**Kick-off: six-axis collaborative robot arm**

Our customers are mid-sized suppliers to large carmakers. They face price talks every year and can't find people for loading machines and stacking trays. They want an arm that works beside their staff without a fence, moves to another job in a day and pays for itself between two rounds of talks. It is a middle-priced product: cost counts at every step, but not ahead of safety. We plan 6,000 a year.

**Work**
- Payload 5 kg at 850 mm reach from the base axis, its centre of gravity up to 50 mm in front of the tool face
- At least 150°/s at each joint, and a full turn each way
- Repeatability ±0.05 mm
- Contact forces at the tool sensed up to 50 N

**People**
- ISO 10218-1 applies.
- A loaded arm must hold itself when power fails.
- Someone caught by the arm with the power off must be able to push it away by hand.
- No cables outside the arm between foot and tool.

**Installation**
- One person lifts it into place: under 23 kg with 6 m of cable.
- The foot stays within a 170 mm circle.
- It bolts down with four M8 on a 132 mm circle, located by two 8 mm pins 120 mm apart.
- Tool face to ISO 9409-1-50-4-M6, with an eight-pole M8 socket beside it giving 24 V, 0.6 A
- Our existing control cabinet supplies 48 V DC; allow about 200 W in normal work.
- Dusty halls with coolant splashes: IP54
- A joint must be exchangeable at the customer's site with hand tools.

**Making it**
We have machining, sheet metal, welding, coating and assembly in house. Outside firms offer castings of all kinds, forgings, extrusions, plastics, composites, rubber, springs, circuit boards and catalogue drive parts.

---

**What the load asks of each joint**

Reach comes first. I take 425 mm from shoulder to elbow, 392.2 mm to the first wrist axis and 99.7 mm to the last. With the tool pointing down, its axis gets 917 mm from the shoulder, so 850 mm leaves room to work.

The worst load is the stretched arm with the payload 50 mm in front of the tool face. Its centre is then 1.0 m from the shoulder: 5 × 9.81 × 1.0 = 49 N m. The arm's own weight brings the total to an estimated 110 N m. At the first wrist the payload's lever is 0.18 m, which gives 9 N m, and the wrist's own weight adds less than 2.

**Two joint sizes, not one or six**

These loads differ tenfold. One size throughout would hang heavy joints at the far end, and six sizes would need six sets of tools. I choose a large module for base, shoulder and elbow and a small one for the three wrists, so each size runs at 18,000 a year. The elbow is oversized: its payload moment is 28 N m, and with the forearm's weight it uses under half its rating. A third size would save mass but costs another set of tools.

The upper arm lies 138 mm beside the base axis and the forearm 7 mm. Their tubes pass each other with 50 mm between them. Arms in one plane would block each other when folding.

**Gear, motor and angle**

One arcminute of backlash moves a tool 1 m away by 0.29 mm, which rules out ordinary planetary gears. I use strain wave gears of 101 to 1, with the crossed roller output bearing built in.

- Large: the motor gives 1.6 N m, so 1.6 × 101 × 0.8 = 129 N m, or 125 after seal drag. The gear bears 140 on average. The shoulder asks 110. The controller's limit of 150 stays under the gear's 204 peak.
- Small: the gear sets the rating, 14 N m against 11 asked. The peak is 28 against the gear's 36.

At 180°/s the motors turn at 30 × 101 = 3,030 rpm, under their 4,000 without load.

An encoder on the motor alone can't see the gear wind up. Each joint has a second one, driven by the output through a tube. Its 19 bits resolve 0.012 mm at 1 m.

**Wires through the middle**

With no cable allowed outside, gear, motor and shaft are hollow. The wires run in a tube of 16 mm bore (9.5 mm in the wrists) and leave by a side port. Slip rings would allow endless turning, but only one turn each way is asked, so the wires simply twist. They lie loose in a braid and are held on both sides of each joint. Power and a bus run from board to board, which keeps the bundle thin.

**A brake that gives way**

A spring-applied disc brake needs a coil that beats its whole clamping force. Instead, a small solenoid holds down a pin. Without power a spring lifts the pin into a six-armed star on the motor shaft. The star sits between two friction rings, pressed by 200 N in the large joints, and slips there at 2 × 0.35 × 200 N × 15.2 mm = 2.13 N m, about 215 N m at the joint. At the least friction, 0.25, it still holds 150. The price is that a joint can turn 60/101 = 0.6° before the star catches, plus any slip.

**Joining the links**

A ring of axial screws needs a flange wider than the arm, or access from inside. The six large connections have toothed flanges drawn together by a two-part V-clamp with two M5 screws, reached from outside. I estimate that they stay shut up to 340 N m; this needs a test. A wider tooth with a lug allows one position only.

At the wrist the same clamp would leave a throat of only 40 mm. There a plug sits in a sleeve with eight radial M3 screws, one out of step. Rubber bands cover both kinds.

**Housings, tubes and small parts at this volume**

The joint housings are T-shaped. Behind the large port's 75 mm throat the room widens to 107 mm, so a steel core can't be withdrawn, and milling from solid wastes most of the block. They are gravity die cast in A356 round a sand core, then machined at the seats and powder coated. The elbow counterpart is made likewise.

The arms are 6061 tubes, 86 × 5 and 75 × 2.5 mm, with turned ends keyed and bonded 30 mm deep. At 110 N m the upper tube bears about 5 MPa; its size is there for stiffness. A cast arm would need a long core and, in the forearm, thicker walls.

The base is forged and turned. Its 16.5 mm counterbores on the 132 mm circle leave a wall of 1.25 mm at 151 mm across, which thins to 0.4 mm at their mouths, where the base tapers. Output flanges are 7075, hard anodised where the seal's lip runs. Caps are moulded PC-ABS, bearing plates and wire guides die cast, and cooling plates blanked. Gears, motors, bearings, seals, encoder rings and solenoids are bought.

**The tool end**

A 5 mm disc of 7075 with three 7 mm beams carries the tool flange, and strain gauges on it feed a board behind. Motor current alone would be blurred by gear friction.

**Putting it together and taking it apart**

Each module is built and tested on the bench. The wave generator, front bearing and locking ring are pressed on while both shaft ends are bare, so an anvil takes the force and the bearings don't. The arm then grows from the base outward, with each harness tied into its first joint and fed through the next link before that closes. Each band goes on as its connection closes. Caps come last, then calibration.

**Check against the brief**

The model doesn't yet have five changes named below: it still has the forearm and wrist on the inner side of the upper arm, the thin necks, the elbow's limit of 150 N m and the EPDM foam, and it lacks the buttons that free the brakes.

- *5 kg at 850 mm:* met for the joints' torque by calculation, 110 N m against 125 at the shoulder and 11 against 14 at the wrist. The large housing's neck is the weak spot: a 4 mm wall would bear an estimated 87 MPa at peak, with the casting's fatigue limit near 90. Because a break would drop the arm, the wall is 6 mm, which brings the stress to about 87 × 4/6 = 58 MPa. Before release it needs a fatigue test. The elbow counterpart's neck at the forearm is weaker still: it has 4 mm of the same casting and measures 61 mm across the middle of its wall against 83, so 150 N m would bring about 87 × (83/61)² = 161 MPa. The elbow needs less than half its rating, so before release the controller's limit there must be lowered and the wall thickened; how far has to be worked out, and this neck needs the fatigue test too. The brake slips only at 215 N m, which brings 161 × 215/150 = 231 MPa, over the casting's yield near 185, so the wall must be sized for that. The forearm's elbow end has the same neck in 6061, with a fatigue limit near 97, and must be thickened too. So must the 4 mm necks of base, upper arm ends and the counterpart's elbow side: about 87 MPa is too near their limits for an estimate. The large output flanges' necks have only 2.5 mm round the pocket for the screw heads. That brings about 87 × 4/2.5 = 139 MPa, also too near the limit of 7075, about 160, so they must be thickened as well.
- *Speed:* 180°/s by the motors' speed; with the full payload at full stretch, to be tested. There one joint at 180°/s already takes 3.14² × 1.0 = 9.9 of the 10 m/s² that the force sensor allows the payload, so joints that turn together must run slower.
- *Full turn each way:* missed at the elbow, where the wrist meets the base joint near 160°. Unless the buyer accepts that, forearm and wrist must move to the outer side of the upper arm before release, which sets the tool farther from the base axis; their clearance to the shoulder's cap has to be checked. The shoulder also depends on what the arm stands on. The wires' twist, up to 2,770° a metre in large joints against 3,270 borne, is an estimate to be tested.
- *Repeatability:* to be tested.
- *Force sensing to 50 N:* missed by 1 N at worst. A full payload would use up 49 N of a 50 N range, so the tool board's amplifiers are set to 150 N. In work the controller keeps the payload's acceleration to 10 m/s², which adds 50 N at most: 49 + 50 + 50 = 149 N. The tool flange's own 0.1 kg adds 2 N, so the range must be set slightly wider before release. Crosswise at the payload's centre, 72 mm from the beams, 149 N make 10.7 N m and an estimated 70 MPa in them, against a fatigue limit near 160. The wider range costs resolution; how much is to be tested.
- *ISO 10218-1:* to be assessed. Two processors on each drive board can each stop the motor and set the brake.
- *Holding without power:* met by calculation for an arm at rest, 150 N m against 110 at the shoulder and 29 against 11 at the wrist, after the small drop. How far a moving arm runs on has to be worked out and tested.
- *Pushing free by hand:* missed. At 0.85 m the shoulder slips at about 250 N, a hard push; at 0.4 m it takes over 500 N, and the arm's weight helps or hinders. The first wrist slips at about 40 N m, which is 280 N at the tool face, 0.14 m out. A weaker brake would no longer hold peak torque. Before release each joint therefore needs a sprung button that shorts the motor's windings and then frees the brake, so that the arm sinks slowly instead of dropping. How the button reaches the brake past the wires, stays tight in the cap and carries the motor's current has to be worked out; how slowly the arm sinks, and what push remains, has to be tested.
- *Cables inside:* met; the power and bus wires run through cable tubes and side ports.
- *Mass:* met, 20.7 of 23 kg with the cable.
- *Foot:* met, 151 of 170 mm. Bolt, pin, tool and socket interfaces are met: 132 mm circle, pins 120 mm apart, ISO 9409-1-50-4-M6, eight-pole M8.
- *48 V, 200 W:* 4.2 A, within the 5 A that the wiring carries; consumption to be tested.
- *IP54:* to be tested. Lip seals, bands, foam gaskets and an O-ring close the arm. The foam is EPDM, which swells in oily coolant, and must become NBR before release.
- *Exchange on site:* met for the mechanics. Plugs behind a cable tube must have their contacts clicked in after threading, which is slow, and the arm must be calibrated again.
- *Another job within a day:* not shown; moving and teaching the arm has to be timed.
- *Cost:* not costed; the payback has to be worked out before release.

design.py (build123d, millimetres) builds the pieces and their assembly, and ends with product, the parts list, where each made piece names the folder of its shop programs. Its other words: bodies: what moves as one, the first standing still; joins: how the copies of a body hold; joints: a tree, each at 0 in the pose drawn; stops: copies that meet at the end of a range; couples: gears, screws, belts and cables; followers: pushed along until they touch; springs: their two ends; order: each copy with the way it comes from, and how far; show: about six seconds of the product at work; stands: false if it is held, hung or bolted down; mounted: what a wall, door or bench holds; yearly: how many are made in a year; spec: the ratings, loads, sizes and flows of such a product; drives: what moves each axis; tools: tool points with their payload; harnesses: wires and cables with their ends, holds and runs, cut to length. Part 1 of 3:

FILE: design.py
"""Six-axis collaborative robot arm: 5 kg payload, 850 mm reach, three large and three small joint modules."""

import math
from types import SimpleNamespace

from build123d import *


# Axes
SHOULDER_HEIGHT = 162.5
UPPER_ARM = 425
FOREARM = 392.2
UPPER_ARM_OFFSET = 138
FOREARM_OFFSET = 7
WRIST_OFFSET = 133.3
WRIST_LENGTH = 99.7
TOOL_LENGTH = 99.6

UPPER_ARM_RISE = 28.5
FOREARM_RISE = -20.5
BASE_TURN = 99

# Bearings: bore, outside, width
B6702, B6704, B6705, B6803, B6805, B6806 = (15, 21, 4), (20, 27, 4), (25, 32, 4), (17, 26, 5), (25, 37, 7), (30, 42, 7)

# Joint modules. The joint's axis is z, with the output at -z and the cap at +z; the side port runs along +x.
LARGE = SimpleNamespace(
    name="Large", r=58, wall=4, end=-63, port=68.5, port_floor=-25, rim=46, slope=14,
    cap_top=70, cap_r=57.5, cap_edge=8, cap_wall=2.2, bead_r=60.8,
    cap_circle=51.5, cap_post=57, cap_seat=64, cap_posts={45: 12, 135: 25, 225: 25, 315: 12}, cap_ribs={},
    # size 25 strain wave gear
    gear_r=55, gear_circle=51, gear_screws=12, screw=4, hat=3, gear_face=-46, flex_r=31.5,
    spline_r=42.5, spline_face=-56, output_circle=37, output_seat=-62.5, seal=(90, 112, 7), inner_seal=(35, 42, 4),
    # motor and shafts
    stator_r=38, stator_bore=27.5, stack=(-16.5, 3.5), winding=4.5, rotor_bore=20, motor_top=10, deck=14,
    front=B6805, rear=B6806, tail=B6705, shaft_bore=10.75, tube_r=10, tube_bore=8, tube_seat=12, tube_press=0.025, tube_boss=14, nose=-74,
    # brake, encoders and board
    shim=(25, 35), wave=0.45, preload=(31, 36.6, 0.3), lock_grip=4, star_arm=(7, 2.5), star_blend=5,
    pin_at=30, pin_head=10, bush=(5, 8, 8), spring_d=9.2, spring_wire=0.4, code_ring=(28.5, 44.5),
    post_circle=42, dowel_circle=33, board_r=46.5, board_notch=(37, 20), grommet=(14, 10), tie=30,
)
SMALL = SimpleNamespace(
    name="Small", r=38.5, wall=3.5, end=-48.5, port=50.5, port_floor=-24, rim=26, slope=25,
    cap_top=56, cap_r=37.3, cap_edge=7, cap_wall=2, bead_r=40.2,
    cap_circle=31.5, cap_post=49, cap_seat=51, cap_posts={60: 20, 180: 40, 300: 20}, cap_ribs={160: 36, 180: 49},
    # size 14 strain wave gear
    gear_r=35, gear_circle=32, gear_screws=8, screw=3, hat=2.5, gear_face=-39.5, flex_r=17.8,
    spline_r=25, spline_face=-46, output_circle=22, output_seat=-51, seal=(55, 72, 4), inner_seal=(24, 30, 4),
    # motor and shafts
    stator_r=25, stator_bore=17.5, stack=(-17.5, -3.5), winding=4, rotor_bore=13, motor_top=3.5, deck=7,
    front=B6803, rear=B6704, tail=B6702, shaft_bore=6.5, tube_r=6, tube_bore=4.75, tube_seat=7.5, tube_press=0.015, tube_boss=9.5, nose=-57.2,
    # brake, encoders and board
    shim=(17, 24), wave=0.25, preload=(21, 25.6, 0.2), lock_grip=3.2, star_arm=(3.5, 2.2), star_blend=2,
    pin_at=20.5, pin_head=8, bush=(3, 5, 8), spring_d=6.2, spring_wire=0.3, code_ring=(15.5, 29),
    post_circle=29, dowel_circle=21, board_r=33.5, board_notch=(25, 15), grommet=(10, 7), tie=20.5,
)
BLEND = 8  # between barrel and side port
PORT_STEP = 0.6  # the side port is so much slimmer than the barrel
GEAR_SEAT = -23
SHIELD, SHIELD_CUP = 0.5, 6  # the grease shield's sheet, clamped under the gear, and the depth of its cup
SEAL_RIM, SEAL_LEAD_IN = 6, (1.8, 3.2)  # the output flange's rim, and its 30 degree cone for the seal's lip
BULKHEAD = -9  # top of the wall that carries the gear
STATOR_LEDGE = 1
PILOT = 1.5  # depth of the bearing plate's and the wear ring's pilots
GEAR_THREAD = 9
POST_THREAD = 7
SPOT_FACE = 8
WEAR_RING = 0.5
END_CHAMFER = 0.5  # round the output end of the small housings
GASKET, GASKET_GAP, CAP_GAP = 2, 1.35, 0.6  # the foam free and squeezed, and the gap under the cap's lip
BEAD_HEIGHT = 4
CAP_DRAFT = 1.5
CAP_RECESS = 7.5

# Behind the motor, in both sizes: angles about the joint's axis, heights above the bearing plate
POST_ANGLES = (30, 150, 270)
BRAKE_ANGLE = 90
LEAD_ANGLE = 210
PLATE_DRAFT = 3
STANDOFF = 12
PLATE_STANDOFF = (STANDOFF, 10, 7, 8)  # length, stud, across flats, depth of thread
DECK_DOWEL, DECK_DOWEL_ANGLES = 18, (150, 330)  # two dowels set the cooling plate over the bearing plate
DECK_DOWEL_SLOT = 4  # the second dowel stands in a slot that points at the first, and only clocks the plate
GUIDE_STANDOFF, GUIDE_STANDOFF_D = 13.5, 7
LOCATOR, LOCATOR_DOWN, LOCATOR_UP = 5, 6.3, 2.7  # the guide standoff's spigots: diameter, length through board and cooling plate, length in the guide
BRAKE_SHOULDER, SHIM, LINING, STAR = 3.5, 1, 1, 1
WAVE, PRELOAD = 2, 1  # fitted heights of the clutch's wave spring and the front bearing's washer
STAR_AT = BRAKE_SHOULDER + SHIM + LINING
WAVE_AT = STAR_AT + STAR + LINING + SHIM
LOCK_AT = WAVE_AT + WAVE
BRAKE_FLAT = 0.7
SNAP_WIRE, SNAP_GROOVE, SNAP_GAP = 2, 1.1, 3  # DIN 7993 A behind the rear bearing: wire, radius of its groove, gap
BUSH_TOP, PIN_DOWN, PIN_HEAD, BRAKE_STROKE = 2.6, 3, 2, 2
SOLENOID_D, SOLENOID_LENGTH, SOLENOID_THREAD = 11, 14, 6
COOLING_PLATE, BOARD_GAP, BOARD = 2, 3, 1.6
PLATE_TOP = STANDOFF + COOLING_PLATE
BOARD_AT = PLATE_TOP + BOARD_GAP
GUIDE, GUIDE_ARM, GUIDE_WIDTH = 1.5, 3, 8.5  # the wire guide's thickness at the grommet, and its arms' thickness and width
GUIDE_AT = BOARD_AT + BOARD + GUIDE_STANDOFF + GUIDE_ARM - GUIDE
CODE_RING, CODE_PILOT, READ_HEIGHT = 1.5, 1.3, 1.3  # each encoder ring runs 0.4 over its 0.9 high reader
LOCK_SEAT = BOARD_AT - READ_HEIGHT - CODE_RING - LOCK_AT
HUB_AT, HUB_HEIGHT = BOARD_AT + BOARD + READ_HEIGHT, 7.9
TAIL_AT = HUB_AT + HUB_HEIGHT
SET_SCREW, SET_SCREW_AT, SET_SCREW_ANGLE = 5, 5.1, 230
TUBE_FLAT = (0.3, 5)  # depth and length
PAD_ANGLE, PAD_SIZE, PAD = 240, (9, 18), 3.5  # the thermal pad is squeezed into the gap under the board

# Fits, on the radius
PRESS, LOCK_PRESS, PTFE_PRESS, DOWEL_PRESS, BEARING_FIT = 0.015, 0.025, 0.045, 0.01, 0.005  # tight
DOWEL_SLIP, FLOAT, GLUE, SLIP, PILOT_PLAY, EASY = 0.01, 0.015, 0.02, 0.02, 0.04, 0.05  # loose

# Clamp connection: two toothed flanges under a V-clamp, measured from the plane where they meet
FOREARM_CLAMP_R = 47
CLAMP_SHOULDER = 6
CLAMP_WIDTH, CLAMP_GAP = 11.4, 1.3
# The two M5 screws are tightened by turns to 4 +- 0.5 N m, about 4 kN each: the flanges then stay shut up to 340 N m, and the ears bear 160 MPa
CLAMP_SCREW, CLAMP_SCREW_IN, CLAMP_SCREW_SEAT, CLAMP_THREAD = 16, 6.5, 6.3, 11
CLAMP_HOLE, CLAMP_COUNTERBORE, CLAMP_MOUTH, CLAMP_FILLET = 5.3, 9, 6, 0.5
FLANGE_IN, NECK_IN, BORE_IN = 11.5, 14.5, 18.5  # below the outside radius
FLANGE_FACE, FLANGE_RIM = 0.2, 2.4  # both faces stand back, so that only the teeth's flanks bear
PORT_WEB, NECK_WALL, NECK_ROOT = 8, 6, 1  # the large housing's web behind its flange, its neck's wall, and the radius in the neck's root
FLANK = math.tan(math.radians(30))
TOOTH_APEX, TOOTH_TIP, KEY_TOOTH = 1.9, 1.4, 3
KEY_LUG, KEY_SLOT = (3.6, 4.5), (4, 4.8)  # width and height of the lug on the key tooth, and of its slot
TEETH = {LARGE.r: 18, FOREARM_CLAMP_R: 14}
BAND_PRESS = 0.2  # a flat ring's edges press on the shoulder and the wear ring
CLAMP_BAND = 2 * (CLAMP_SHOULDER + BAND_PRESS)
BAND, BAND_SEAT, BAND_STRETCH = 1.2, 1, 0.8

# Screw connection of the wrist: a plug in a sleeve, with radial screws under the flat ring
SLEEVE, PLUG_R, PLUG_LENGTH = 7, 34.5, 8
WRIST_SCREWS, WRIST_SCREW_AT, KEY_SCREW = 8, 3.7, 7.5  # the first screw stands out of step, so that a plug fits one way only
WRIST_SCREW_ANGLES = [(k + 0.5) * 360 / WRIST_SCREWS + KEY_SCREW * (k == 0) for k in range(WRIST_SCREWS)]
SUNK_HEAD_R, BUTTON_SEAT_R = 37.3, 35.7
PLUG_AT = SMALL.port - WRIST_LENGTH
SLEEVE_GAP = SMALL.end - WEAR_RING - PLUG_AT
SLEEVE_BAND = SLEEVE + SLEEVE_GAP + 2 * BAND_PRESS  # it shuts the gap at the sleeve's end: against the wear ring, or over the forearm's collar
LONG_PORT = WRIST_OFFSET - FOREARM_OFFSET + PLUG_AT
OUTPUT_AT = LARGE.port - UPPER_ARM_OFFSET

# Base
BASE_R, BASE_RIM = 75.5, 20
BASE_TOP = SHOULDER_HEIGHT + OUTPUT_AT
BASE_ROOF = (70, 80)
BOLT_CIRCLE, BOLT_HOLE, BOLT_COUNTERBORE, BOLT_SEAT = 66, 8.5, 16.5, 13  # four M8 with ISO 7089 washers on a 132 circle
BOLT_ANGLES = (45, 135, 225, 315)
RELIEF_FLOOR, RELIEF_R, RELIEF_ANGLE = 23, 8.5, 50
DOWEL_AT = 60
CABLE_D, CABLE_NOTCH, CABLE_HEIGHT = 7.5, 12, 7
EARTH_AT, EARTH_THREAD = 24, 6.5

# Arms
UPPER_TUBE_R, UPPER_TUBE_WALL, UPPER_FLARE = 43, 5, 29
FOREARM_TUBE_R, FOREARM_TUBE_WALL, FOREARM_FLARE = 37.5, 2.5, 24
SPIGOT, TUBE_BORING = 30, 0.25  # the ends are bonded into the tubes, which are bored so much wider for them
KEY, KEY_LENGTH, KEY_SEAT, KEYWAY = 3, 16, 1.8, 1.3  # DIN 6885 A: both ends of an arm are clocked by one straight keyway
WRIST_COLLAR = 1.7
ELBOW_PORT = UPPER_ARM_OFFSET - FOREARM_OFFSET + OUTPUT_AT
ELBOW_COLLAR = 3
ELBOW_WEB = (8, 14)  # behind the flanges: at the throat and at the skin
ELBOW_ROWS = [  # angle round the bend, inner and outer side from its centre, half width
    (0, 1.5, 117.5, 58), (15, 1.8, 118, 57.5), (30, 2.5, 119, 56), (45, 3.5, 116.5, 54),
    (60, 4.5, 110.5, 51.5), (75, 5.2, 103.5, 49), (90, 5.5, 99.5, 47),
]

# Tool end, in the frame of wrist 3. The face is ISO 9409-1-50-4-M6.
TOOL_R, TOOL_BORE = 38, 33
TOOL_FLANGE_R, TOOL_BOSS, TOOL_CIRCLE, TOOL_RECESS = 31.5, 6.5, 25, 15.75
TOOL_HOLE_CHAMFER = 0.3  # at the mouths of the four threads and the pin hole
TOOL_FLANGE_BACK = -87
FLEXURE_AT, FLEXURE, FLEXURE_HUB, FLEXURE_RIM, FLEXURE_BEAM = -80, 5, 13, 23, 7
FLEXURE_CIRCLE, HUB_CIRCLE, HUB_PILOT = 29, 8.5, 4
SENSOR_SCREW_ANGLES = range(30, 360, 60)
DOWEL, DOWEL_LENGTH = 3, 8  # ISO 8734
HUB_DOWELS, RIM_DOWEL = [(10, 60), (10, 180)], (FLEXURE_CIRCLE, 0)  # radius and angle
TOOL_SEAL_AT, TOOL_SEAL_ROOT = TOOL_FLANGE_BACK - 3, 30.7
BEAM_ANGLES = (60, 180, 300)
TOOL_SPACER = 6  # the cable tie under the board stays clear of the sensor's hub screws
TOOL_BOARD_AT, TOOL_BOARD_R, TOOL_BOARD_FLAT = FLEXURE_AT + FLEXURE + TOOL_SPACER, 32.3, 24
TOOL_POST_CIRCLE, TOOL_POST_ANGLES = 28, (60, 120, 240, 300)
TOOL_TIE = 9  # the arm's wires are tied to the board so far from the axis
SOCKET_AT, SOCKET_SEAT = -65, 37

PITCH = {3: 0.5, 4: 0.7, 5: 0.8, 6: 1}
UP = (Align.CENTER, Align.CENTER, Align.MIN)
DOWN = (Align.CENTER, Align.CENTER, Align.MAX)
FLIP = Rot(180, 0, 0)


# ---------------------------------------------------------------- shared features


def polar(r, angle, z=0):
    return Vector(r * math.cos(math.radians(angle)), r * math.sin(math.radians(angle)), z)


def ch(r, z, size=0.4):
    """A chamfered corner of a section."""
    return r, z, chamfer, size


def rd(r, z, radius):
    """A rounded corner of a section."""
    return r, z, fillet, radius


def half_section(corners, plane=Plane.XZ):
    """The sketch of a turned piece, from its corners (radius, place along the axis)."""
    with BuildSketch(plane) as sketch:
        with BuildLine():
            Polyline([c[:2] for c in corners], close=True)
        make_face()
        for r, z, finish, size in (c for c in corners if len(c) > 2):
            finish(sketch.vertices().sort_by_distance((r, z, 0))[0], size)
    return sketch.sketch


def tapped_holes(d, depth):
    """Blind threads at the current locations, drilled 2 deeper."""
    Cylinder(d / 2, depth, align=DOWN, mode=Mode.SUBTRACT)
    Cylinder((d - PITCH[d]) / 2, depth + 2, align=DOWN, mode=Mode.SUBTRACT)


def dowel_holes():
    """Blind seats at the current locations, reamed for half a dowel and drilled 1 deeper."""
    Cylinder(DOWEL / 2 - DOWEL_PRESS, DOWEL_LENGTH / 2, align=DOWN, mode=Mode.SUBTRACT)
    Cylinder(DOWEL / 2 - 0.1, DOWEL_LENGTH / 2 + 1, align=DOWN, mode=Mode.SUBTRACT)


def radial(r, z, angles):
    """Places that look outward from the z axis."""
    return [Rot(0, 0, a) * Pos(r, 0, z) * Rot(0, 90, 0) for a in angles]


def flange_corners(r, at, way, face=FLANGE_FACE):
    """A V-flange from its face to the foot of its neck; the piece lies toward way."""
    root = FLANGE_RIM + (NECK_IN - FLANGE_IN) * FLANK
    corners = [(FLANGE_IN, face), (FLANGE_IN, FLANGE_RIM), (NECK_IN, root), (NECK_IN, CLAMP_SHOULDER)]
    return [(r - depth, at + way * s) for depth, s in corners]


def tooth_ring(r):
    """Radial prisms with 30 degree flanks that point to -z; the wider one, on +x, keys the connection."""
    with BuildPart() as ring:
        for k in range(TEETH[r]):
            flat, half = KEY_TOOTH / 2 * (k == 0), (TOOTH_APEX + FLANGE_FACE) / FLANK
            apex = [(flat, -TOOTH_APEX), (-flat, -TOOTH_APEX)] if flat else [(0, -TOOTH_APEX)]
            with BuildSketch(Plane.YZ.rotated((0, 0, k * 360 / TEETH[r])).offset(r - NECK_IN - NECK_WALL - 1)):
                Polygon((-half - flat, FLANGE_FACE), *apex[::-1], (half + flat, FLANGE_FACE), align=None)
            extrude(amount=NECK_IN + NECK_WALL - FLANGE_IN + 2)
    return ring.part


def tooth_hollows(r):
    """What is milled from a flange to take the teeth and the key's lug."""
    with BuildPart() as hollows:
        add(tooth_ring(r))
        with Locations((r - NECK_IN, 0)):
            Box(2 * (NECK_WALL + 1), *KEY_SLOT, align=DOWN)
    return hollows.part


def lug_ring(r, at):
    """The outside of the turned ring that the key's lug is milled from."""
    return [(r - NECK_IN, at - KEY_LUG[1]), (r - NECK_IN, at - TOOTH_TIP)]


def tooth_gaps(r):
    """What is milled from a flange to leave its teeth, and the lug on the key tooth.
    In a wrong hollow the lug holds the flanges 3.6 apart, and the clamp, which takes 2.7, won't go on."""
    inner, outer = r - BORE_IN - 0.5, r - FLANGE_IN + 0.5
    with BuildPart() as gaps:
        revolve(half_section([(inner, FLANGE_FACE), (inner, -TOOTH_TIP), (outer, -TOOTH_TIP), (outer, FLANGE_FACE)]), Axis.Z)
        add(tooth_ring(r), mode=Mode.SUBTRACT)
        with BuildSketch(Plane.XY.offset(-TOOTH_TIP)):
            Circle(outer)
            Circle(inner, mode=Mode.SUBTRACT)
            Rectangle(r, KEY_LUG[0], align=(Align.MIN, Align.CENTER), mode=Mode.SUBTRACT)
        extrude(amount=-KEY_LUG[1])
    return gaps.part


def sleeve_holes(frame):
    """Countersunk and counterbored holes by turns, in a sleeve that ends at the frame's origin."""
    with Locations([frame * p for p in radial(SUNK_HEAD_R + 0.2, -WRIST_SCREW_AT, WRIST_SCREW_ANGLES[::2])]):
        CounterSinkHole(1.7, 2.95, 4, 90)
    with Locations([frame * p for p in radial(BUTTON_SEAT_R + 2, -WRIST_SCREW_AT, WRIST_SCREW_ANGLES[1::2])]):
        CounterBoreHole(1.7, 3, 2, 4)


def port_plane(port):
    return Plane((port, 0, 0), x_dir=(0, 0, 1), z_dir=(1, 0, 0))


def rim_plane(m, lift=0):
    """The sloping plane between housing and cap."""
    return Plane(Pos(0, 0, m.rim) * Rot(0, -m.slope, 0)).offset(lift)


def posts(m, z=0):
    return [Pos(polar(m.post_circle, a, z)) for a in POST_ANGLES]


def deck_dowels(m, z=0):
    return [Pos(polar(m.dowel_circle, a, z)) for a in DECK_DOWEL_ANGLES]


def ring_shoulder(bearing):
    """Outside radius of a bearing's inner ring."""
    return round(bearing[0] / 2 + 0.16 * (bearing[1] - bearing[0]), 1)


# ---------------------------------------------------------------- housings and links


def port_sizes(m, port):
    """Where the side port's skin ends, where its room ends, and the radius of its throat."""
    if m is LARGE:
        return port - CLAMP_SHOULDER, port - CLAMP_SHOULDER - PORT_WEB, m.r - NECK_IN - NECK_WALL
    return port - SLEEVE, port - PLUG_LENGTH - m.wall, PLUG_R - 3


def housing_skin(m, bottom, port_end, lift=0):
    """The T-shaped outside of a joint."""
    with BuildPart() as skin:
        Cylinder(m.r, 4 * m.r, rotation=(0, 0, 180))
        with Locations(port_plane(0).location):
            Cylinder(m.r - PORT_STEP, port_end + 2 * BLEND, align=UP)
        fillet([e for e in skin.edges() if e.geom_type not in (GeomType.LINE, GeomType.CIRCLE)], BLEND)
        split(bisect_by=Plane.XY.offset(bottom))
        split(bisect_by=port_plane(port_end), keep=Keep.BOTTOM)
        split(bisect_by=rim_plane(m, lift), keep=Keep.BOTTOM)
    return skin.part


def housing_room(m, port, stock=0):
    """The cored room behind the gear, round the motor's sleeve, its ribs and the cap's bosses"""
    _, room_end, throat = port_sizes(m, port)
    with BuildPart() as room:
        with Locations(port_plane(0).location):
            Cylinder(m.r - PORT_STEP - m.wall, room_end, align=UP)
        split(bisect_by=Plane.XY.offset(m.port_floor))
        with Locations(port_plane(0).location):
            Cylinder(throat, max(room_end, m.r + 0.5), align=UP)  # cored to size beside the barrel, where no boring bar reaches
            Cylinder(throat - stock, port + 5, align=UP)
        with Locations((0, 0, BULKHEAD)):
            Cylinder(m.r, m.r, align=DOWN, rotation=(0, 0, 180), mode=Mode.SUBTRACT)
            Cylinder(m.r - m.wall, m.cap_top - BULKHEAD, align=UP, rotation=(0, 0, 180))
        with BuildSketch(Plane.XY.offset(BULKHEAD)):
            Circle(m.stator_r + m.wall)
            with PolarLocations(m.post_circle + 10, len(POST_ANGLES), POST_ANGLES[0]):
                SlotCenterToCenter(20, 8)
            Circle(m.r - 1, mode=Mode.INTERSECT)
        extrude(amount=m.motor_top - 1 - BULKHEAD, mode=Mode.SUBTRACT)
        with BuildSketch(Plane.XY.offset(m.motor_top - 1)):
            Circle(m.stator_r + 2.5)
            with PolarLocations(m.post_circle - 3, len(POST_ANGLES), POST_ANGLES[0]):
                SlotCenterToCenter(6, 7)
        extrude(amount=1 + stock, mode=Mode.SUBTRACT)
        for angle, length in m.cap_posts.items():
            top = m.cap_post - length + 1
            with BuildSketch(Plane.XY.offset(top)):
                with PolarLocations(m.cap_circle + 3, 1, angle):
                    SlotCenterToCenter(6, SPOT_FACE - 1)
            over_port = polar(1, angle).X > 0
            extrude(amount=-13 if over_port else BULKHEAD - top, mode=Mode.SUBTRACT)
    return room.part


def housing_bore(m):
    """The seats of seal, gear, stator and bearing plate, each with its shoulder."""
    seal, shoulder, floor = m.seal[1] / 2, m.end + PILOT + m.seal[2], GEAR_SEAT + SHIELD
    stator, ledge = m.stator_r + GLUE, m.stator_r - STATOR_LEDGE
    return [(seal + 0.5, m.end), (seal, m.end + 0.5), (seal, shoulder), (m.gear_r + 0.3, shoulder), (m.gear_r, shoulder + 0.3), (m.gear_r, floor),
            (stator + 0.5, floor), (stator, floor + 0.5), (stator, m.stack[1]), (ledge, m.stack[1]), (ledge, m.motor_top)]


def make_housing(m, port):
    skin_end, room_end, _ = port_sizes(m, port)
    with BuildPart() as housing:
        add(housing_skin(m, m.end, skin_end))
        if m is LARGE:
            face, (rim, edge), *root = flange_corners(m.r, port, -1)
            revolve(half_section([(0, port - FLANGE_FACE), face, (rim, edge), *(rd(*corner, NECK_ROOT) for corner in root),
                                  (rim, skin_end), (rim, room_end), (0, room_end)], Plane.ZX), Axis.X)
        else:
            revolve(half_section([(0, port), (m.r - BAND_SEAT, port), (m.r - BAND_SEAT, skin_end), (0, skin_end)], Plane.ZX), Axis.X)
        add(housing_room(m, port), mode=Mode.SUBTRACT)
        revolve(half_section([(0, m.end), *housing_bore(m), (0, m.motor_top)]), Axis.Z, mode=Mode.SUBTRACT)
        with Locations([Pos(polar(m.gear_circle, k * 360 / m.gear_screws, GEAR_SEAT + SHIELD)) * Rot(180, 0, 0) for k in range(m.gear_screws)]):
            tapped_holes(m.screw, GEAR_THREAD)
        with Locations(posts(m, m.motor_top)):
            tapped_holes(3, POST_THREAD)
        with Locations([polar(m.cap_circle, a, m.cap_post - length) for a, length in m.cap_posts.items()]):
            Cylinder(SPOT_FACE / 2, 30, align=UP, mode=Mode.SUBTRACT)
            tapped_holes(3, POST_THREAD)
        # Side port
        if m is LARGE:
            add(port_plane(port) * tooth_hollows(m.r), mode=Mode.SUBTRACT)
        else:
            revolve(half_section([(0, port), (PLUG_R + 0.4, port), (PLUG_R, port - 0.4), (PLUG_R, port - PLUG_LENGTH),
                                  (0, port - PLUG_LENGTH)], Plane.ZX), Axis.X, mode=Mode.SUBTRACT)
            sleeve_holes(port_plane(port).location)
            chamfer(housing.edges().group_by(Axis.Z)[0].sort_by(SortBy.LENGTH)[-1], END_CHAMFER)
    return housing.part


def cap_body(m, inset=0):
    """The cap's drafted cup before its rim is sloped."""
    r, top = m.cap_r - inset, m.cap_top - inset
    with BuildPart() as body:
        revolve(half_section([(0, 0), (r + top * math.tan(math.radians(CAP_DRAFT)), 0), rd(r, top, m.cap_edge - inset), (0, top)]), Axis.Z)
    return body.part


def cap_outside(m):
    """The cap as a solid, with its ribs, bead and screw recesses."""
    rim, stretch = rim_plane(m, CAP_GAP), 1 / math.cos(math.radians(m.slope))
    with BuildPart() as outside:
        add(cap_body(m))
        for angle, top in m.cap_ribs.items():
            for z, r in ((0, 1.3), (top, 0.8)):
                with BuildSketch(Plane.XY.offset(z)), PolarLocations(m.cap_r + (m.cap_top - z) * math.tan(math.radians(CAP_DRAFT)) - 0.3, 1, angle, rotate=False):
                    Circle(r)
            loft()
        split(bisect_by=rim)
        for rise, r in ((0, m.bead_r), (BEAD_HEIGHT - 1.5, m.bead_r - 0.05), (BEAD_HEIGHT - 0.5, m.bead_r - 0.7), (BEAD_HEIGHT + 1, m.cap_r - 3)):
            with BuildSketch(Plane((0, 0, m.rim + CAP_GAP * stretch + rise), rim.x_dir, rim.z_dir)):
                Ellipse(r * stretch, r)
        loft(ruled=True)
        with BuildSketch(Plane.XY.offset(m.cap_seat)):
            with PolarLocations(m.cap_circle + 5, len(m.cap_posts), min(m.cap_posts)):
                SlotCenterToCenter(10, CAP_RECESS - 0.5)
        extrude(amount=8, taper=-3, mode=Mode.SUBTRACT)
    return outside.part


def cap_inside(m):
    """The room under the cap, round the screws' seats and towers."""
    with BuildPart() as inside:
        add(cap_body(m, m.cap_wall))
        with BuildSketch(rim_plane(m, GASKET_GAP)):  # rebate for the gasket
            Ellipse((m.r + 0.3) / math.cos(math.radians(m.slope)), m.r + 0.3)
        extrude(amount=2, dir=(0, 0, -1))
        with BuildSketch(Plane.XY.offset(m.cap_seat - 2)):
            with PolarLocations(m.cap_circle + 5, len(m.cap_posts), min(m.cap_posts)):
                SlotCenterToCenter(10, CAP_RECESS + 2.5)
        extrude(amount=10, taper=-3, mode=Mode.SUBTRACT)
        if m.cap_post < m.cap_seat - 2:
            with Locations([polar(m.cap_circle, a, m.cap_post) for a in m.cap_posts]):
                Cone(2.8, 3, m.cap_seat - m.cap_post, align=UP, mode=Mode.SUBTRACT)
    return inside.part


def cap_holes(m):
    with BuildPart() as holes:
        with Locations([polar(m.cap_circle, a, m.cap_post) for a in m.cap_posts]):
            Cone(1.7, 1.6, m.cap_seat - m.cap_post, align=UP)
    return holes.part


def make_cap(m):
    with BuildPart() as cap:
        add(cap_outside(m))
        add(cap_inside(m), mode=Mode.SUBTRACT)
        add(cap_holes(m), mode=Mode.SUBTRACT)
    return cap.part


def gasket_radii(m):
    return m.r - 3.4, m.r - 0.1


def make_cap_gasket(m):
    stretch, (inner, outer) = 1 / math.cos(math.radians(m.slope)), gasket_radii(m)
    with BuildPart() as gasket:
        with BuildSketch():
            Ellipse(outer * stretch, outer)
            Ellipse(inner * stretch, inner, mode=Mode.SUBTRACT)
        extrude(amount=GASKET)
    return gasket.part


def base_hollow():
    """The room under the base, round the lobes of bolts and dowels"""
    with BuildPart() as hollow:
        for z, r, swell in ((0, BASE_R - 8, 0), (BASE_ROOF[0], 53, 7)):
            with BuildSketch(Plane.XY.offset(z)) as section:
                add(Circle(r, mode=Mode.PRIVATE), rotation=90)
                with PolarLocations(BOLT_CIRCLE + 4, len(BOLT_ANGLES), BOLT_ANGLES[0]):
                    Circle(18 + swell, mode=Mode.SUBTRACT)
                with PolarLocations(DOWEL_AT + 3, 2, 90):
                    Circle(11 + swell, mode=Mode.SUBTRACT)
                fillet(section.vertices(), 4)
        loft()
        fillet(hollow.edges().group_by(Axis.Z)[-1], 3)
    return hollow.part


def bolt_relief():
    """A vee that opens toward +x from round a bolt."""
    apex, side = RELIEF_R / math.sin(math.radians(RELIEF_ANGLE)), polar(40, RELIEF_ANGLE)
    return half_section([rd(-apex, 0, RELIEF_R), (side.X - apex, -side.Y), (side.X - apex, side.Y)], Plane.XY)


def make_base():
    shoulder, bore = BASE_TOP - CLAMP_SHOULDER, LARGE.r - BORE_IN
    with BuildPart() as base:
        revolve(half_section([
            (0, 0), ch(BASE_R, 0, 0.5), (BASE_R, BASE_RIM), rd(LARGE.r, shoulder - 6, 30), (LARGE.r, shoulder),
            *flange_corners(LARGE.r, BASE_TOP, -1)[::-1], (bore, BASE_TOP - FLANGE_FACE), (bore, BASE_ROOF[1]), (0, BASE_ROOF[1])]), Axis.Z)
        add(base_hollow(), mode=Mode.SUBTRACT)
        # Bolt reliefs
        with BuildSketch(Plane.XY.offset(RELIEF_FLOOR)):
            with PolarLocations(BOLT_CIRCLE, len(BOLT_ANGLES), BOLT_ANGLES[0]):
                add(bolt_relief())
        extrude(amount=BASE_TOP, mode=Mode.SUBTRACT)
        with Locations((0, 0, RELIEF_FLOOR)), PolarLocations(BOLT_CIRCLE, len(BOLT_ANGLES), BOLT_ANGLES[0]):
            CounterBoreHole(BOLT_HOLE / 2, BOLT_COUNTERBORE / 2, RELIEF_FLOOR - BOLT_SEAT, RELIEF_FLOOR)
        # Locating hole and slot for 8 mm pins, cable notch, gland and earth threads
        with BuildSketch():
            with Locations((0, DOWEL_AT)):
                Circle(4)
            with Locations((0, -DOWEL_AT)):
                SlotOverall(10, 8, rotation=90)
        extrude(amount=10, mode=Mode.SUBTRACT)
        with Locations((0, DOWEL_AT)):
            Hole(3.9, 11)
        with Locations((BASE_R - 5, 0, 0)):
            Box(20, CABLE_NOTCH, 2 * CABLE_HEIGHT, align=UP, mode=Mode.SUBTRACT)
        Hole(8)
        with Locations((EARTH_AT, 0, BASE_ROOF[1])):
            tapped_holes(4, EARTH_THREAD)
        add(Pos(0, 0, BASE_TOP) * tooth_hollows(LARGE.r), mode=Mode.SUBTRACT)
    return base.part


def elbow_bend(wall=0):
    """The counterpart's bend from the elbow's output (+z) to the forearm (+x)."""
    centre = Vector(LARGE.port, 0, ELBOW_PORT) - Vector(1, 0, 1) * (CLAMP_SHOULDER + ELBOW_COLLAR)
    with BuildPart() as bend:
        for angle, inner, outer, half in ELBOW_ROWS:
            out = Vector(-1, 0, 0).rotate(Axis.Y, -angle)
            with BuildSketch(Plane(centre + out * (inner + outer) / 2, x_dir=-out, z_dir=out.cross(Vector(0, 1, 0)))):
                Ellipse((outer - inner) / 2 - wall, half - wall)
        loft()
    return bend.part


def elbow_ends():
    """Outside radius, place, sketch plane and axis of the counterpart's two flanges."""
    return (LARGE.r, ELBOW_PORT, Plane.XZ, Axis.Z), (FOREARM_CLAMP_R, LARGE.port, Plane.ZX, Axis.X)


def elbow_room():
    """The cored room of the bend; it leaves a thick, conical web behind each flange"""
    with BuildPart() as room:
        add(elbow_bend(LARGE.wall))
        for r, at, plane, axis in elbow_ends():
            throat, shoulder = r - BORE_IN, at - CLAMP_SHOULDER
            revolve(half_section([(throat, shoulder), rd(throat, shoulder - ELBOW_WEB[0], 3), (r, shoulder - ELBOW_WEB[1]), (r, shoulder)], plane),
                    axis, mode=Mode.SUBTRACT)
    return room.part


def make_elbow_counterpart():
    with BuildPart() as elbow:
        add(elbow_bend())
        add(elbow_room(), mode=Mode.SUBTRACT)
        for r, at, plane, axis in elbow_ends():
            back = at - CLAMP_SHOULDER - ELBOW_COLLAR
            revolve(half_section([(r - BORE_IN, at - FLANGE_FACE), *flange_corners(r, at, -1), (r, at - CLAMP_SHOULDER),
                                  (r, back), (r - BORE_IN, back)], plane), axis)
        add(Pos(0, 0, ELBOW_PORT) * tooth_hollows(LARGE.r), mode=Mode.SUBTRACT)
        add(port_plane(LARGE.port) * tooth_hollows(FOREARM_CLAMP_R), mode=Mode.SUBTRACT)
    return elbow.part


def spigot_radius(tube_r, wall):
    return tube_r - wall + TUBE_BORING - EASY


def key_seat(tube_r, wall, shoulder, angle=0):
    """The floor of the key's pocket, in the middle of a spigot."""
    return radial(spigot_radius(tube_r, wall) - KEY_SEAT, shoulder + SPIGOT / 2, [angle])[0]


UPPER_KEY = key_seat(UPPER_TUBE_R, UPPER_TUBE_WALL, UPPER_FLARE)
ELBOW_KEY = key_seat(FOREARM_TUBE_R, FOREARM_TUBE_WALL, FOREARM_FLARE)
WRIST_KEY = key_seat(FOREARM_TUBE_R, FOREARM_TUBE_WALL, WRIST_COLLAR, 180)


def make_arm_key():
    with BuildPart() as key:
        with BuildSketch():
            SlotOverall(KEY_LENGTH, KEY)
        extrude(amount=KEY)
    return key.part


def make_tube_end(r, tube_r, wall, flare):
    """The flared, toothed end of an arm. It is keyed and bonded into its tube"""
    spigot, rim = spigot_radius(tube_r, wall), CLAMP_SHOULDER + 2.5
    bore, inner = r - BORE_IN, tube_r - wall - 3
    with BuildPart() as end:
        revolve(half_section([
            (bore, -KEY_LUG[1]), *lug_ring(r, 0), *flange_corners(r, 0, 1, -TOOTH_TIP), (r, CLAMP_SHOULDER), rd(r, rim, 3),
            rd(tube_r, rim + r - tube_r, 10), (tube_r, flare), (spigot, flare), ch(spigot, flare + SPIGOT, 0.8),
            ch(inner, flare + SPIGOT), (inner, 16), (bore, 10)]), Axis.Z)
        add(tooth_gaps(r), mode=Mode.SUBTRACT)
        add(key_seat(tube_r, wall, flare) * make_arm_key(), mode=Mode.SUBTRACT)
    return end.part


def make_upper_arm_end():
    return make_tube_end(LARGE.r, UPPER_TUBE_R, UPPER_TUBE_WALL, UPPER_FLARE)


def make_forearm_elbow_end():
    return make_tube_end(FOREARM_CLAMP_R, FOREARM_TUBE_R, FOREARM_TUBE_WALL, FOREARM_FLARE)


def make_forearm_wrist_end():
    spigot, bore = spigot_radius(FOREARM_TUBE_R, FOREARM_TUBE_WALL), PLUG_R - 7
    with BuildPart() as end:
        revolve(half_section([
            ch(bore, -PLUG_LENGTH), ch(PLUG_R - SLIP, -PLUG_LENGTH, 0.6), (PLUG_R - SLIP, 0.2), (FOREARM_TUBE_R, 0.2),
            (FOREARM_TUBE_R, WRIST_COLLAR), (spigot, WRIST_COLLAR), ch(spigot, WRIST_COLLAR + SPIGOT, 0.8),
            ch(bore + 4.5, WRIST_COLLAR + SPIGOT), (bore + 4.5, 6), (bore, 1)]), Axis.Z)
        with Locations(radial(PLUG_R, -WRIST_SCREW_AT, WRIST_SCREW_ANGLES)):
            Hole(1.5, 8)
        add(WRIST_KEY * make_arm_key(), mode=Mode.SUBTRACT)
    return end.part


def make_ring(bore, outside, height):
    """A plain ring or tube that stands on z = 0, by its diameters."""
    with BuildPart() as ring:
        with BuildSketch():
            Circle(outside / 2)
            Circle(bore / 2, mode=Mode.SUBTRACT)
        extrude(amount=height)
    return ring.part


def make_arm_tube(r, wall, length):
    bore, socket, depth = r - wall, r - wall + TUBE_BORING, SPIGOT + 1
    with BuildPart() as tube:
        revolve(half_section([ch(socket, 0, 0.5), (r, 0), (r, length), ch(socket, length, 0.5), (socket, length - depth),
                              (bore, length - depth - 0.5), (bore, depth + 0.5), (socket, depth)]), Axis.Z)
        Box(socket + KEYWAY, KEY + SLIP, length, align=(Align.MIN, Align.CENTER, Align.MIN), mode=Mode.SUBTRACT)
    return tube.part


def make_upper_arm_tube():
    return make_arm_tube(UPPER_TUBE_R, UPPER_TUBE_WALL, UPPER_ARM - 2 * (LARGE.port + UPPER_FLARE))


def make_forearm_tube():
    return make_arm_tube(FOREARM_TUBE_R, FOREARM_TUBE_WALL, FOREARM - LARGE.port - FOREARM_FLARE - SMALL.port - WRIST_COLLAR)


def clamp_groove(r):
    """Lip and root of a clamp's V-groove, as (radius, half width)."""
    return [(r - FLANGE_IN - depth, FLANGE_RIM + depth * FLANK) for depth in (2.3, -0.4)]


def clamp_counterbore(depth):
    """Round, so that the ear keeps its four corners; the mouth takes the feather edges off where it breaks out."""
    with BuildPart() as counterbore:
        with BuildSketch():
            Circle(CLAMP_COUNTERBORE / 2)
            Rectangle(CLAMP_COUNTERBORE, CLAMP_MOUTH, align=(Align.MIN, Align.CENTER))
        extrude(amount=depth)
        fillet(counterbore.edges().group_by(Axis.Z)[0], CLAMP_FILLET)
    return counterbore.part


def make_clamp_half(r, tapped):
    (lip, lip_half), (root, root_half) = clamp_groove(r)
    side = CLAMP_WIDTH / 2
    with BuildPart() as half:
        revolve(half_section([(lip, -side), ch(r - BAND_SEAT, -side), ch(r - BAND_SEAT, side), (lip, side),
                              (lip, lip_half), (root, root_half), (root, -root_half), (lip, -lip_half)]), Axis.Z)
        split(bisect_by=Plane.ZX.offset(CLAMP_GAP / 2))
        if tapped:
            with Locations([place * FLIP for place in clamp_screws(r, CLAMP_GAP / 2)]):
                tapped_holes(5, CLAMP_THREAD)
        else:
            with Locations(clamp_screws(r)):
                Hole(CLAMP_HOLE / 2, r)
            for place, turn in zip(clamp_screws(r), (0, 180)):
                add(place * Rot(0, 0, turn) * clamp_counterbore(r), mode=Mode.SUBTRACT)
    return half.part


def clamp_screws(r, y=CLAMP_SCREW_SEAT):
    return [Pos(side * (r - CLAMP_SCREW_IN), y, 0) * Rot(-90, 0, 0) for side in (1, -1)]


def make_clamp_seal():
    """Foam that closes the gap between two clamp halves"""
    with BuildPart() as seal:
        with BuildSketch():
            RectangleRounded(9.5, CLAMP_WIDTH, 1)
            Circle(2.5, mode=Mode.SUBTRACT)
        extrude(amount=2)
    return seal.part


def make_flat_ring(r, width):
    with BuildPart() as ring:
        inner, outer = r - BAND_SEAT - BAND_STRETCH, r - BAND_SEAT + BAND
        revolve(half_section([(inner, -width / 2), (outer, -width / 2), (outer, width / 2), (inner, width / 2)]), Axis.Z)
    return ring.part


def make_wear_ring(m):
    bore, pilot = m.seal[1] / 2 - 1.5, m.seal[1] / 2 + PTFE_PRESS
    with BuildPart() as ring:
        revolve(half_section([(bore, -WEAR_RING), (m.r, -WEAR_RING), (m.r, 0), (pilot, 0), ch(pilot, PILOT, 0.3), (bore, PILOT)]), Axis.Z)
    return ring.part


def make_cable_bush():
    """Grips the base cable in the notch of the base's rim"""
    with BuildPart() as bush:
        with BuildSketch():
            Rectangle(2 * CABLE_HEIGHT, CABLE_NOTCH + 0.4)
            Circle(CABLE_D / 2, mode=Mode.SUBTRACT)
        extrude(amount=8)
    return bush.part


# ---------------------------------------------------------------- inside the joints


def output_pocket(m):
    """Radii of the ring pocket that takes the heads of the output screws."""
    return m.front[1] / 2 + 4.5, m.output_circle + 4


def tube_socket(m):
    """Mouth and floor of the cable tube's seat in the output flange, and the end of its boss."""
    mouth = m.spline_face - m.front[2] - PRELOAD
    return mouth, mouth - m.tube_seat, mouth - m.tube_seat - 1


def make_output_flange(m):
    hub, seat, top = m.seal[0] / 2, m.front[1] / 2 + FLOAT, m.spline_face + SEAL_RIM
    floor, tube_end, boss = tube_socket(m)
    if m is LARGE:
        inner, outer = output_pocket(m)
        outside = [*lug_ring(m.r, OUTPUT_AT), *flange_corners(m.r, OUTPUT_AT, 1, -TOOTH_TIP), (hub, OUTPUT_AT + CLAMP_SHOULDER)]
    else:
        outside = [ch(PLUG_R - SLIP, m.nose, 0.6), (PLUG_R - SLIP, PLUG_AT), (hub, PLUG_AT)]
    with BuildPart() as flange:
        revolve(half_section([
            ch(m.tube_bore, boss, 0.6), ch(m.tube_boss, boss), (m.tube_boss, m.nose), *outside,
            rd(hub, top - SEAL_LEAD_IN[1], 1), (hub - SEAL_LEAD_IN[0], top), ch(m.spline_r + SLIP, top, 0.3), (m.spline_r + SLIP, m.spline_face),
            ch(seat, m.spline_face), (seat, floor), ch(m.tube_r, floor), (m.tube_r, tube_end), (m.tube_bore, tube_end)]), Axis.Z)
        with Locations((0, 0, m.output_seat)), PolarLocations(m.output_circle, m.gear_screws):
            Hole(m.screw / 2 + (0.25 if m is LARGE else 0.2), 7)
            if m is SMALL:
                Cylinder(3, 10, align=DOWN, mode=Mode.SUBTRACT)
        if m is LARGE:
            revolve(half_section([(inner, m.nose), (outer, m.nose), (outer, m.output_seat), (inner, m.output_seat)]), Axis.Z, mode=Mode.SUBTRACT)
            add(Pos(0, 0, OUTPUT_AT) * tooth_gaps(m.r), mode=Mode.SUBTRACT)
        else:
            with Locations(radial(PLUG_R, PLUG_AT - WRIST_SCREW_AT, WRIST_SCREW_ANGLES)):
                tapped_holes(3, 6.5)
    return flange.part


def tube_flat(m):
    """The middle of the flat that the hub's set screw bears on."""
    return radial(m.tube_r - TUBE_FLAT[0], m.deck + HUB_AT + SET_SCREW_AT, [SET_SCREW_ANGLE])[0]


def make_cable_tube(m):
    """Shrunk into the warmed output flange: it shields the wires from the motor shaft and drives the output encoder."""
    r, seat, end = m.tube_r - FLOAT, m.tube_r + m.tube_press, m.deck + TAIL_AT + m.tail[2]
    mouth, start, _ = tube_socket(m)
    with BuildPart() as tube:
        revolve(half_section([(m.tube_bore, start), ch(seat, start), (seat, mouth), (r, mouth + 0.5), ch(r, end, 0.3), ch(m.tube_bore, end)]), Axis.Z)
        with Locations(tube_flat(m)):
            Box(TUBE_FLAT[1], 2 * r, 1, align=UP, mode=Mode.SUBTRACT)
    return tube.part


def seal_track(m):
    """Start and end of the motor shaft's track for the inner seal."""
    return GEAR_SEAT - SHIELD_CUP - 1, m.stack[0] - 3


def make_motor_shaft(m):
    front, rear, brake = m.front[0] / 2 + BEARING_FIT, m.rear[0] / 2 + BEARING_FIT, m.shim[0] / 2
    cam, body, rotor = m.rear[0] / 2 + PRESS, ring_shoulder(m.rear), m.rotor_bore - GLUE
    start, end, shoulder = m.spline_face - m.front[2], m.deck + LOCK_AT + m.lock_grip, rear_bearing_at(m)
    track, (track_at, _), (snap_root, snap_at) = m.inner_seal[0] / 2, seal_track(m), snap_groove(m)
    with BuildPart() as shaft:
        revolve(half_section([
            (m.shaft_bore, start), ch(front, start), (front, m.spline_face), (ring_shoulder(m.front) - 0.4, m.spline_face),
            (cam, m.spline_face + 1), (cam, m.gear_face), ch(body, m.gear_face, 0.3), (body, track_at - 3), (track, track_at), rd(track, m.stack[0] - 2, 1),
            (rotor + 1, m.stack[0] - 2), (rotor + 1, m.stack[0]), (rotor, m.stack[0]), ch(rotor, m.stack[1]), rd(body, m.stack[1], 1),
            (body, shoulder), (rear, shoulder), ch(rear, m.deck + BRAKE_SHOULDER, 0.3), (brake, m.deck + BRAKE_SHOULDER),
            ch(brake, end), (m.shaft_bore, end)]), Axis.Z)
        with Locations((0, 0, snap_at)):
            Torus(snap_root + SNAP_GROOVE, SNAP_GROOVE, mode=Mode.SUBTRACT)
        with Locations((0, 0, m.deck + BRAKE_SHOULDER)), PolarLocations(brake - BRAKE_FLAT + 1, 2):
            Box(2, 2 * brake, 20, align=UP, mode=Mode.SUBTRACT)
    return shaft.part


def shield_side(m, sheet):
    """Corners of the shield's cup, on the motor's side (sheet 0) or the gear's."""
    wall, floor = m.inner_seal[1] / 2 + sheet, GEAR_SEAT - SHIELD_CUP - sheet
    return [rd(wall, floor, 1 + sheet), rd(wall, GEAR_SEAT + SHIELD - sheet, 2.5 - sheet)]


def make_grease_shield(m):
    """Its cup holds the lip seal that keeps the gear's grease from motor and brake."""
    hole, rim, floor = m.inner_seal[0] / 2 + 1, m.gear_r - 0.1, GEAR_SEAT - SHIELD_CUP
    with BuildPart() as shield:
        revolve(half_section([(hole, floor), *shield_side(m, 0), (rim, GEAR_SEAT + SHIELD), (rim, GEAR_SEAT),
                              *shield_side(m, SHIELD)[::-1], (hole, floor - SHIELD)]), Axis.Z)
        with PolarLocations(m.gear_circle, m.gear_screws):
            Hole(m.screw / 2 + 0.25, 60)
    return shield.part


def rear_bearing_at(m):
    return m.deck - 1.5 - m.rear[2]


def snap_groove(m):
    """Root radius and place of the groove for the ring that keeps the rear bearing on its shoulder against the gear's thrust."""
    return (m.rear[0] - SNAP_WIRE) / 2, rear_bearing_at(m) + m.rear[2] + SNAP_WIRE / 2


def lead_radius(m):
    return (m.stator_r + m.stator_bore) / 2 + 0.5


def lead_slot(m):
    """The way of the motor's leads through the bearing plate."""
    with BuildPart() as slot:
        with BuildSketch():
            with PolarLocations(lead_radius(m) + 6, 1, LEAD_ANGLE):
                SlotCenterToCenter(10, 9)
        extrude(amount=m.deck + 1, taper=PLATE_DRAFT)
    return slot.part


def bearing_plate_outline(m):
    with BuildSketch() as outline:
        Circle(m.stator_r + 2)
        with PolarLocations(m.post_circle / 2, len(POST_ANGLES), POST_ANGLES[0]):
            SlotCenterToCenter(m.post_circle, 9)
        fillet([v for v in outline.vertices() if abs(math.hypot(v.X, v.Y) - m.stator_r - 2) < 0.01 and abs(v.Y) > 1], 2)
    return outline.sketch

def make_bearing_plate(m):
    seat, pilot, bottom = m.rear[1] / 2 + GLUE, m.stator_r - STATOR_LEDGE - PILOT_PLAY, rear_bearing_at(m)
    with BuildPart() as plate:
        extrude(Pos(0, 0, m.deck) * bearing_plate_outline(m), m.deck - m.motor_top, dir=(0, 0, -1), taper=PLATE_DRAFT)
        revolve(half_section([(0, bottom), (seat + 2.5, bottom), (seat + 2.5, m.motor_top - PILOT), ch(pilot, m.motor_top - PILOT),
                              (pilot, m.motor_top), (0, m.motor_top)]), Axis.Z)
        revolve(half_section([(0, bottom), (seat + 0.4, bottom), (seat, bottom + 0.4), (seat, bottom + m.rear[2]),
                              (seat - 1.2, bottom + m.rear[2]), (seat - 1.2, m.deck), (0, m.deck)]), Axis.Z, mode=Mode.SUBTRACT)
        with Locations(posts(m)):
            Hole(1.7)
        with Locations(polar(m.pin_at, BRAKE_ANGLE)):
            Hole(m.bush[1] / 2 - PRESS)
        with Locations(deck_dowels(m)):
            Hole(DOWEL / 2 - DOWEL_PRESS)
        add(lead_slot(m), mode=Mode.SUBTRACT)
    return plate.part


def make_brake_star(m):
    """Thin and light, because the pin stops it dead; its arms taper as their load does."""
    (foot, end), root, tip = m.star_arm, m.shim[1] / 2, m.pin_at - m.pin_head / 4
    start = math.sqrt(root**2 - foot**2 / 4)
    middle = end + (foot - end) * tip / (tip - start)
    with BuildPart() as star:
        with BuildSketch() as outline:
            Circle(root)
            with PolarLocations(0, 6):
                Polygon((0, -middle / 2), (tip, -end / 2), (tip, end / 2), (0, middle / 2), align=None)
            fillet([v for v in outline.vertices() if math.hypot(v.X, v.Y) < tip], m.star_blend)
            fillet([v for v in outline.vertices() if math.hypot(v.X, v.Y) > tip], 1)
            Circle(m.shim[0] / 2 + 0.1, mode=Mode.SUBTRACT)
        extrude(amount=STAR)
    return star.part


def make_brake_spacer(m):
    """Keyed to the shaft's flats, so that the clutch slips at its friction rings only."""
    with BuildPart() as spacer:
        Cylinder(m.shim[1] / 2, SHIM, align=UP)
        with BuildSketch():
            Circle(m.shim[0] / 2 + 0.1)
            Rectangle(m.shim[0] - 2 * BRAKE_FLAT + 0.2, m.shim[1], mode=Mode.INTERSECT)
        extrude(amount=SHIM, mode=Mode.SUBTRACT)
    return spacer.part


def make_friction_ring(m):
    return make_ring(m.shim[0] + 0.4, m.shim[1], LINING)


def make_locking_ring(m):
    """Pressed on until its lip meets the shaft's end. The braked joint then slips at 215 N m (large) or 40 N m (small),
    and with the lining's least friction still above its peak torque. It carries the motor's encoder ring."""
    bore, pilot, outside, top = m.shim[0] / 2 - LOCK_PRESS, m.code_ring[0] / 2 - GLUE, m.code_ring[1] / 2 - 1, LOCK_SEAT + CODE_PILOT
    with BuildPart() as ring:
        revolve(half_section([ch(bore, 0), (m.shim[1] / 2, 0), (outside, LOCK_SEAT - 1), (outside, LOCK_SEAT), (pilot, LOCK_SEAT), ch(pilot, top, 0.3),
                              (m.shaft_bore, top), (m.shaft_bore, m.lock_grip), (bore, m.lock_grip)]), Axis.Z)
    return ring.part


def make_encoder_hub(m):
    """Its shoulder at the tube bearing sets the output encoder's gap; its set screw then clocks it on the cable tube's flat."""
    bore, pilot, rim, body = m.tube_r + FLOAT, m.code_ring[0] / 2 - GLUE, m.code_ring[1] / 2 - 1, m.tube_r + SET_SCREW
    shoulder, sleeve, top = ring_shoulder(m.tail), m.tail[0] / 2 + BEARING_FIT, HUB_HEIGHT + m.tail[2]
    with BuildPart() as hub:
        revolve(half_section([
            ch(bore, CODE_RING - CODE_PILOT), ch(pilot, CODE_RING - CODE_PILOT, 0.3), (pilot, CODE_RING), (rim, CODE_RING), (rim, CODE_RING + 1.2),
            (body, CODE_RING + 1.2), (body, HUB_HEIGHT - 0.5), (shoulder, HUB_HEIGHT - 0.5), (shoulder, HUB_HEIGHT), (sleeve, HUB_HEIGHT),
            ch(sleeve, top, 0.3), (bore, top)]), Axis.Z)
        with Locations(radial(body, SET_SCREW_AT, [SET_SCREW_ANGLE])):
            Cylinder(1.5, 7, align=DOWN, mode=Mode.SUBTRACT)
    return hub.part


def make_brake_pin(m):
    """Its head rises between the star's arms when the solenoid lets go."""
    stem, head = m.bush[0] / 2 - SLIP, m.pin_head / 2
    with BuildPart() as pin:
        revolve(half_section([(0, -m.bush[2]), ch(stem, -m.bush[2], 0.3), rd(stem, 0, PIN_DOWN - BUSH_TOP), (head, 0), (head, PIN_HEAD), (0, PIN_HEAD)]), Axis.Z)
    return pin.part


def make_brake_spring(m):
    return make_ring(m.spring_d - 2 * m.spring_wire, m.spring_d, PIN_DOWN)


def deck_outline(m):
    """Outline of cooling plate and drive board, with notches for the arm's wires, the motor's leads and the cap's posts."""
    with BuildSketch() as outline:
        Circle(m.board_r)
        with Locations((m.board_notch[0], 0)):
            RectangleRounded(20, m.board_notch[1], 4, align=(Align.MIN, Align.CENTER), mode=Mode.SUBTRACT)
        with PolarLocations(m.board_r, 1, LEAD_ANGLE):
            Circle(5, mode=Mode.SUBTRACT)
        if m.cap_circle - SPOT_FACE / 2 < m.board_r:
            with PolarLocations(m.cap_circle + 3, len(m.cap_posts), min(m.cap_posts)):
                SlotCenterToCenter(6, SPOT_FACE + 1, mode=Mode.SUBTRACT)
        with Locations(posts(m)):
            Circle(LOCATOR / 2, mode=Mode.SUBTRACT)
    return outline.sketch


def deck_dowel_slot(m):
    with BuildSketch() as slot:
        with PolarLocations(m.dowel_circle, 1, DECK_DOWEL_ANGLES[1]):
            SlotOverall(DECK_DOWEL_SLOT, DOWEL + 2 * SLIP)
    return slot.sketch


def make_cooling_plate(m):
    with BuildPart() as plate:
        extrude(deck_outline(m), COOLING_PLATE)
        Hole(m.code_ring[1] / 2 + 0.5)
        with Locations(polar(m.pin_at, BRAKE_ANGLE)):
            Hole(SOLENOID_THREAD / 2)
        with Locations(deck_dowels(m)[0]):
            Hole(DOWEL / 2 + DOWEL_SLIP)
        extrude(deck_dowel_slot(m), COOLING_PLATE, mode=Mode.SUBTRACT)
    return plate.part


def make_thermal_pad():
    with BuildPart() as pad:
        with BuildSketch():
            RectangleRounded(*PAD_SIZE, 1)
        extrude(amount=PAD)
    return pad.part


def pad_radius(m):
    return m.board_r - 8


def make_drive_board(m):
    with BuildPart() as board:
        extrude(deck_outline(m), BOARD)
        Hole(m.tube_r + 1)
        with Locations(polar(m.pin_at, BRAKE_ANGLE)):
            Hole(SOLENOID_D / 2 + 0.5)
    return board.part


def make_guide_standoff():
    """Its spigots set the board with its readers, and the wire guide with its bearing, over the cooling plate."""
    spigot, body, top = LOCATOR / 2 - FLOAT, GUIDE_STANDOFF_D / 2, GUIDE_STANDOFF + LOCATOR_UP
    with BuildPart() as standoff:
        revolve(half_section([(1.6, -LOCATOR_DOWN), ch(spigot, -LOCATOR_DOWN, 0.3), (spigot, 0), (body, 0), (body, GUIDE_STANDOFF),
                              (spigot, GUIDE_STANDOFF), ch(spigot, top, 0.3), (1.6, top)]), Axis.Z)
    return standoff.part


def guide_body(m, stock=0):
    """The wire guide's arms and hub as cast, with slots for the cable ties."""
    hub, back = m.tail[1] / 2 + 2.5, Plane.XY.offset(GUIDE)
    with BuildPart() as body:
        with BuildSketch(back) as outline:
            Circle(hub + 0.5)
            with PolarLocations(m.post_circle / 2, len(POST_ANGLES), POST_ANGLES[0]):
                SlotCenterToCenter(m.post_circle, GUIDE_WIDTH)
            fillet([v for v in outline.vertices() if abs(math.hypot(v.X, v.Y) - hub - 0.5) < 0.01 and abs(v.Y) > 1], 2)
        extrude(amount=GUIDE_ARM + stock, dir=(0, 0, -1), taper=PLATE_DRAFT)
        with BuildSketch(back):
            Circle(hub)
        extrude(amount=GUIDE_AT + GUIDE - TAIL_AT, dir=(0, 0, -1), taper=PLATE_DRAFT)
        with BuildSketch(back.offset(-GUIDE_ARM - 1)):
            with PolarLocations(m.tie, len(POST_ANGLES), POST_ANGLES[0]), GridLocations(5, 1, 2, 1):
                RectangleRounded(3, 4, 1)
        extrude(amount=GUIDE_ARM + 1, taper=PLATE_DRAFT, mode=Mode.SUBTRACT)
    return body.part


def guide_bore(m):
    """The bearing's seat with its shoulder, and the room for the grommet's rim."""
    seat, bottom = m.tail[1] / 2 + DOWEL_SLIP, TAIL_AT - GUIDE_AT
    return [(seat + 0.3, bottom), (seat, bottom + 0.3), (seat, bottom + m.tail[2]), (seat - 0.8, bottom + m.tail[2]), (seat - 0.8, 0)]
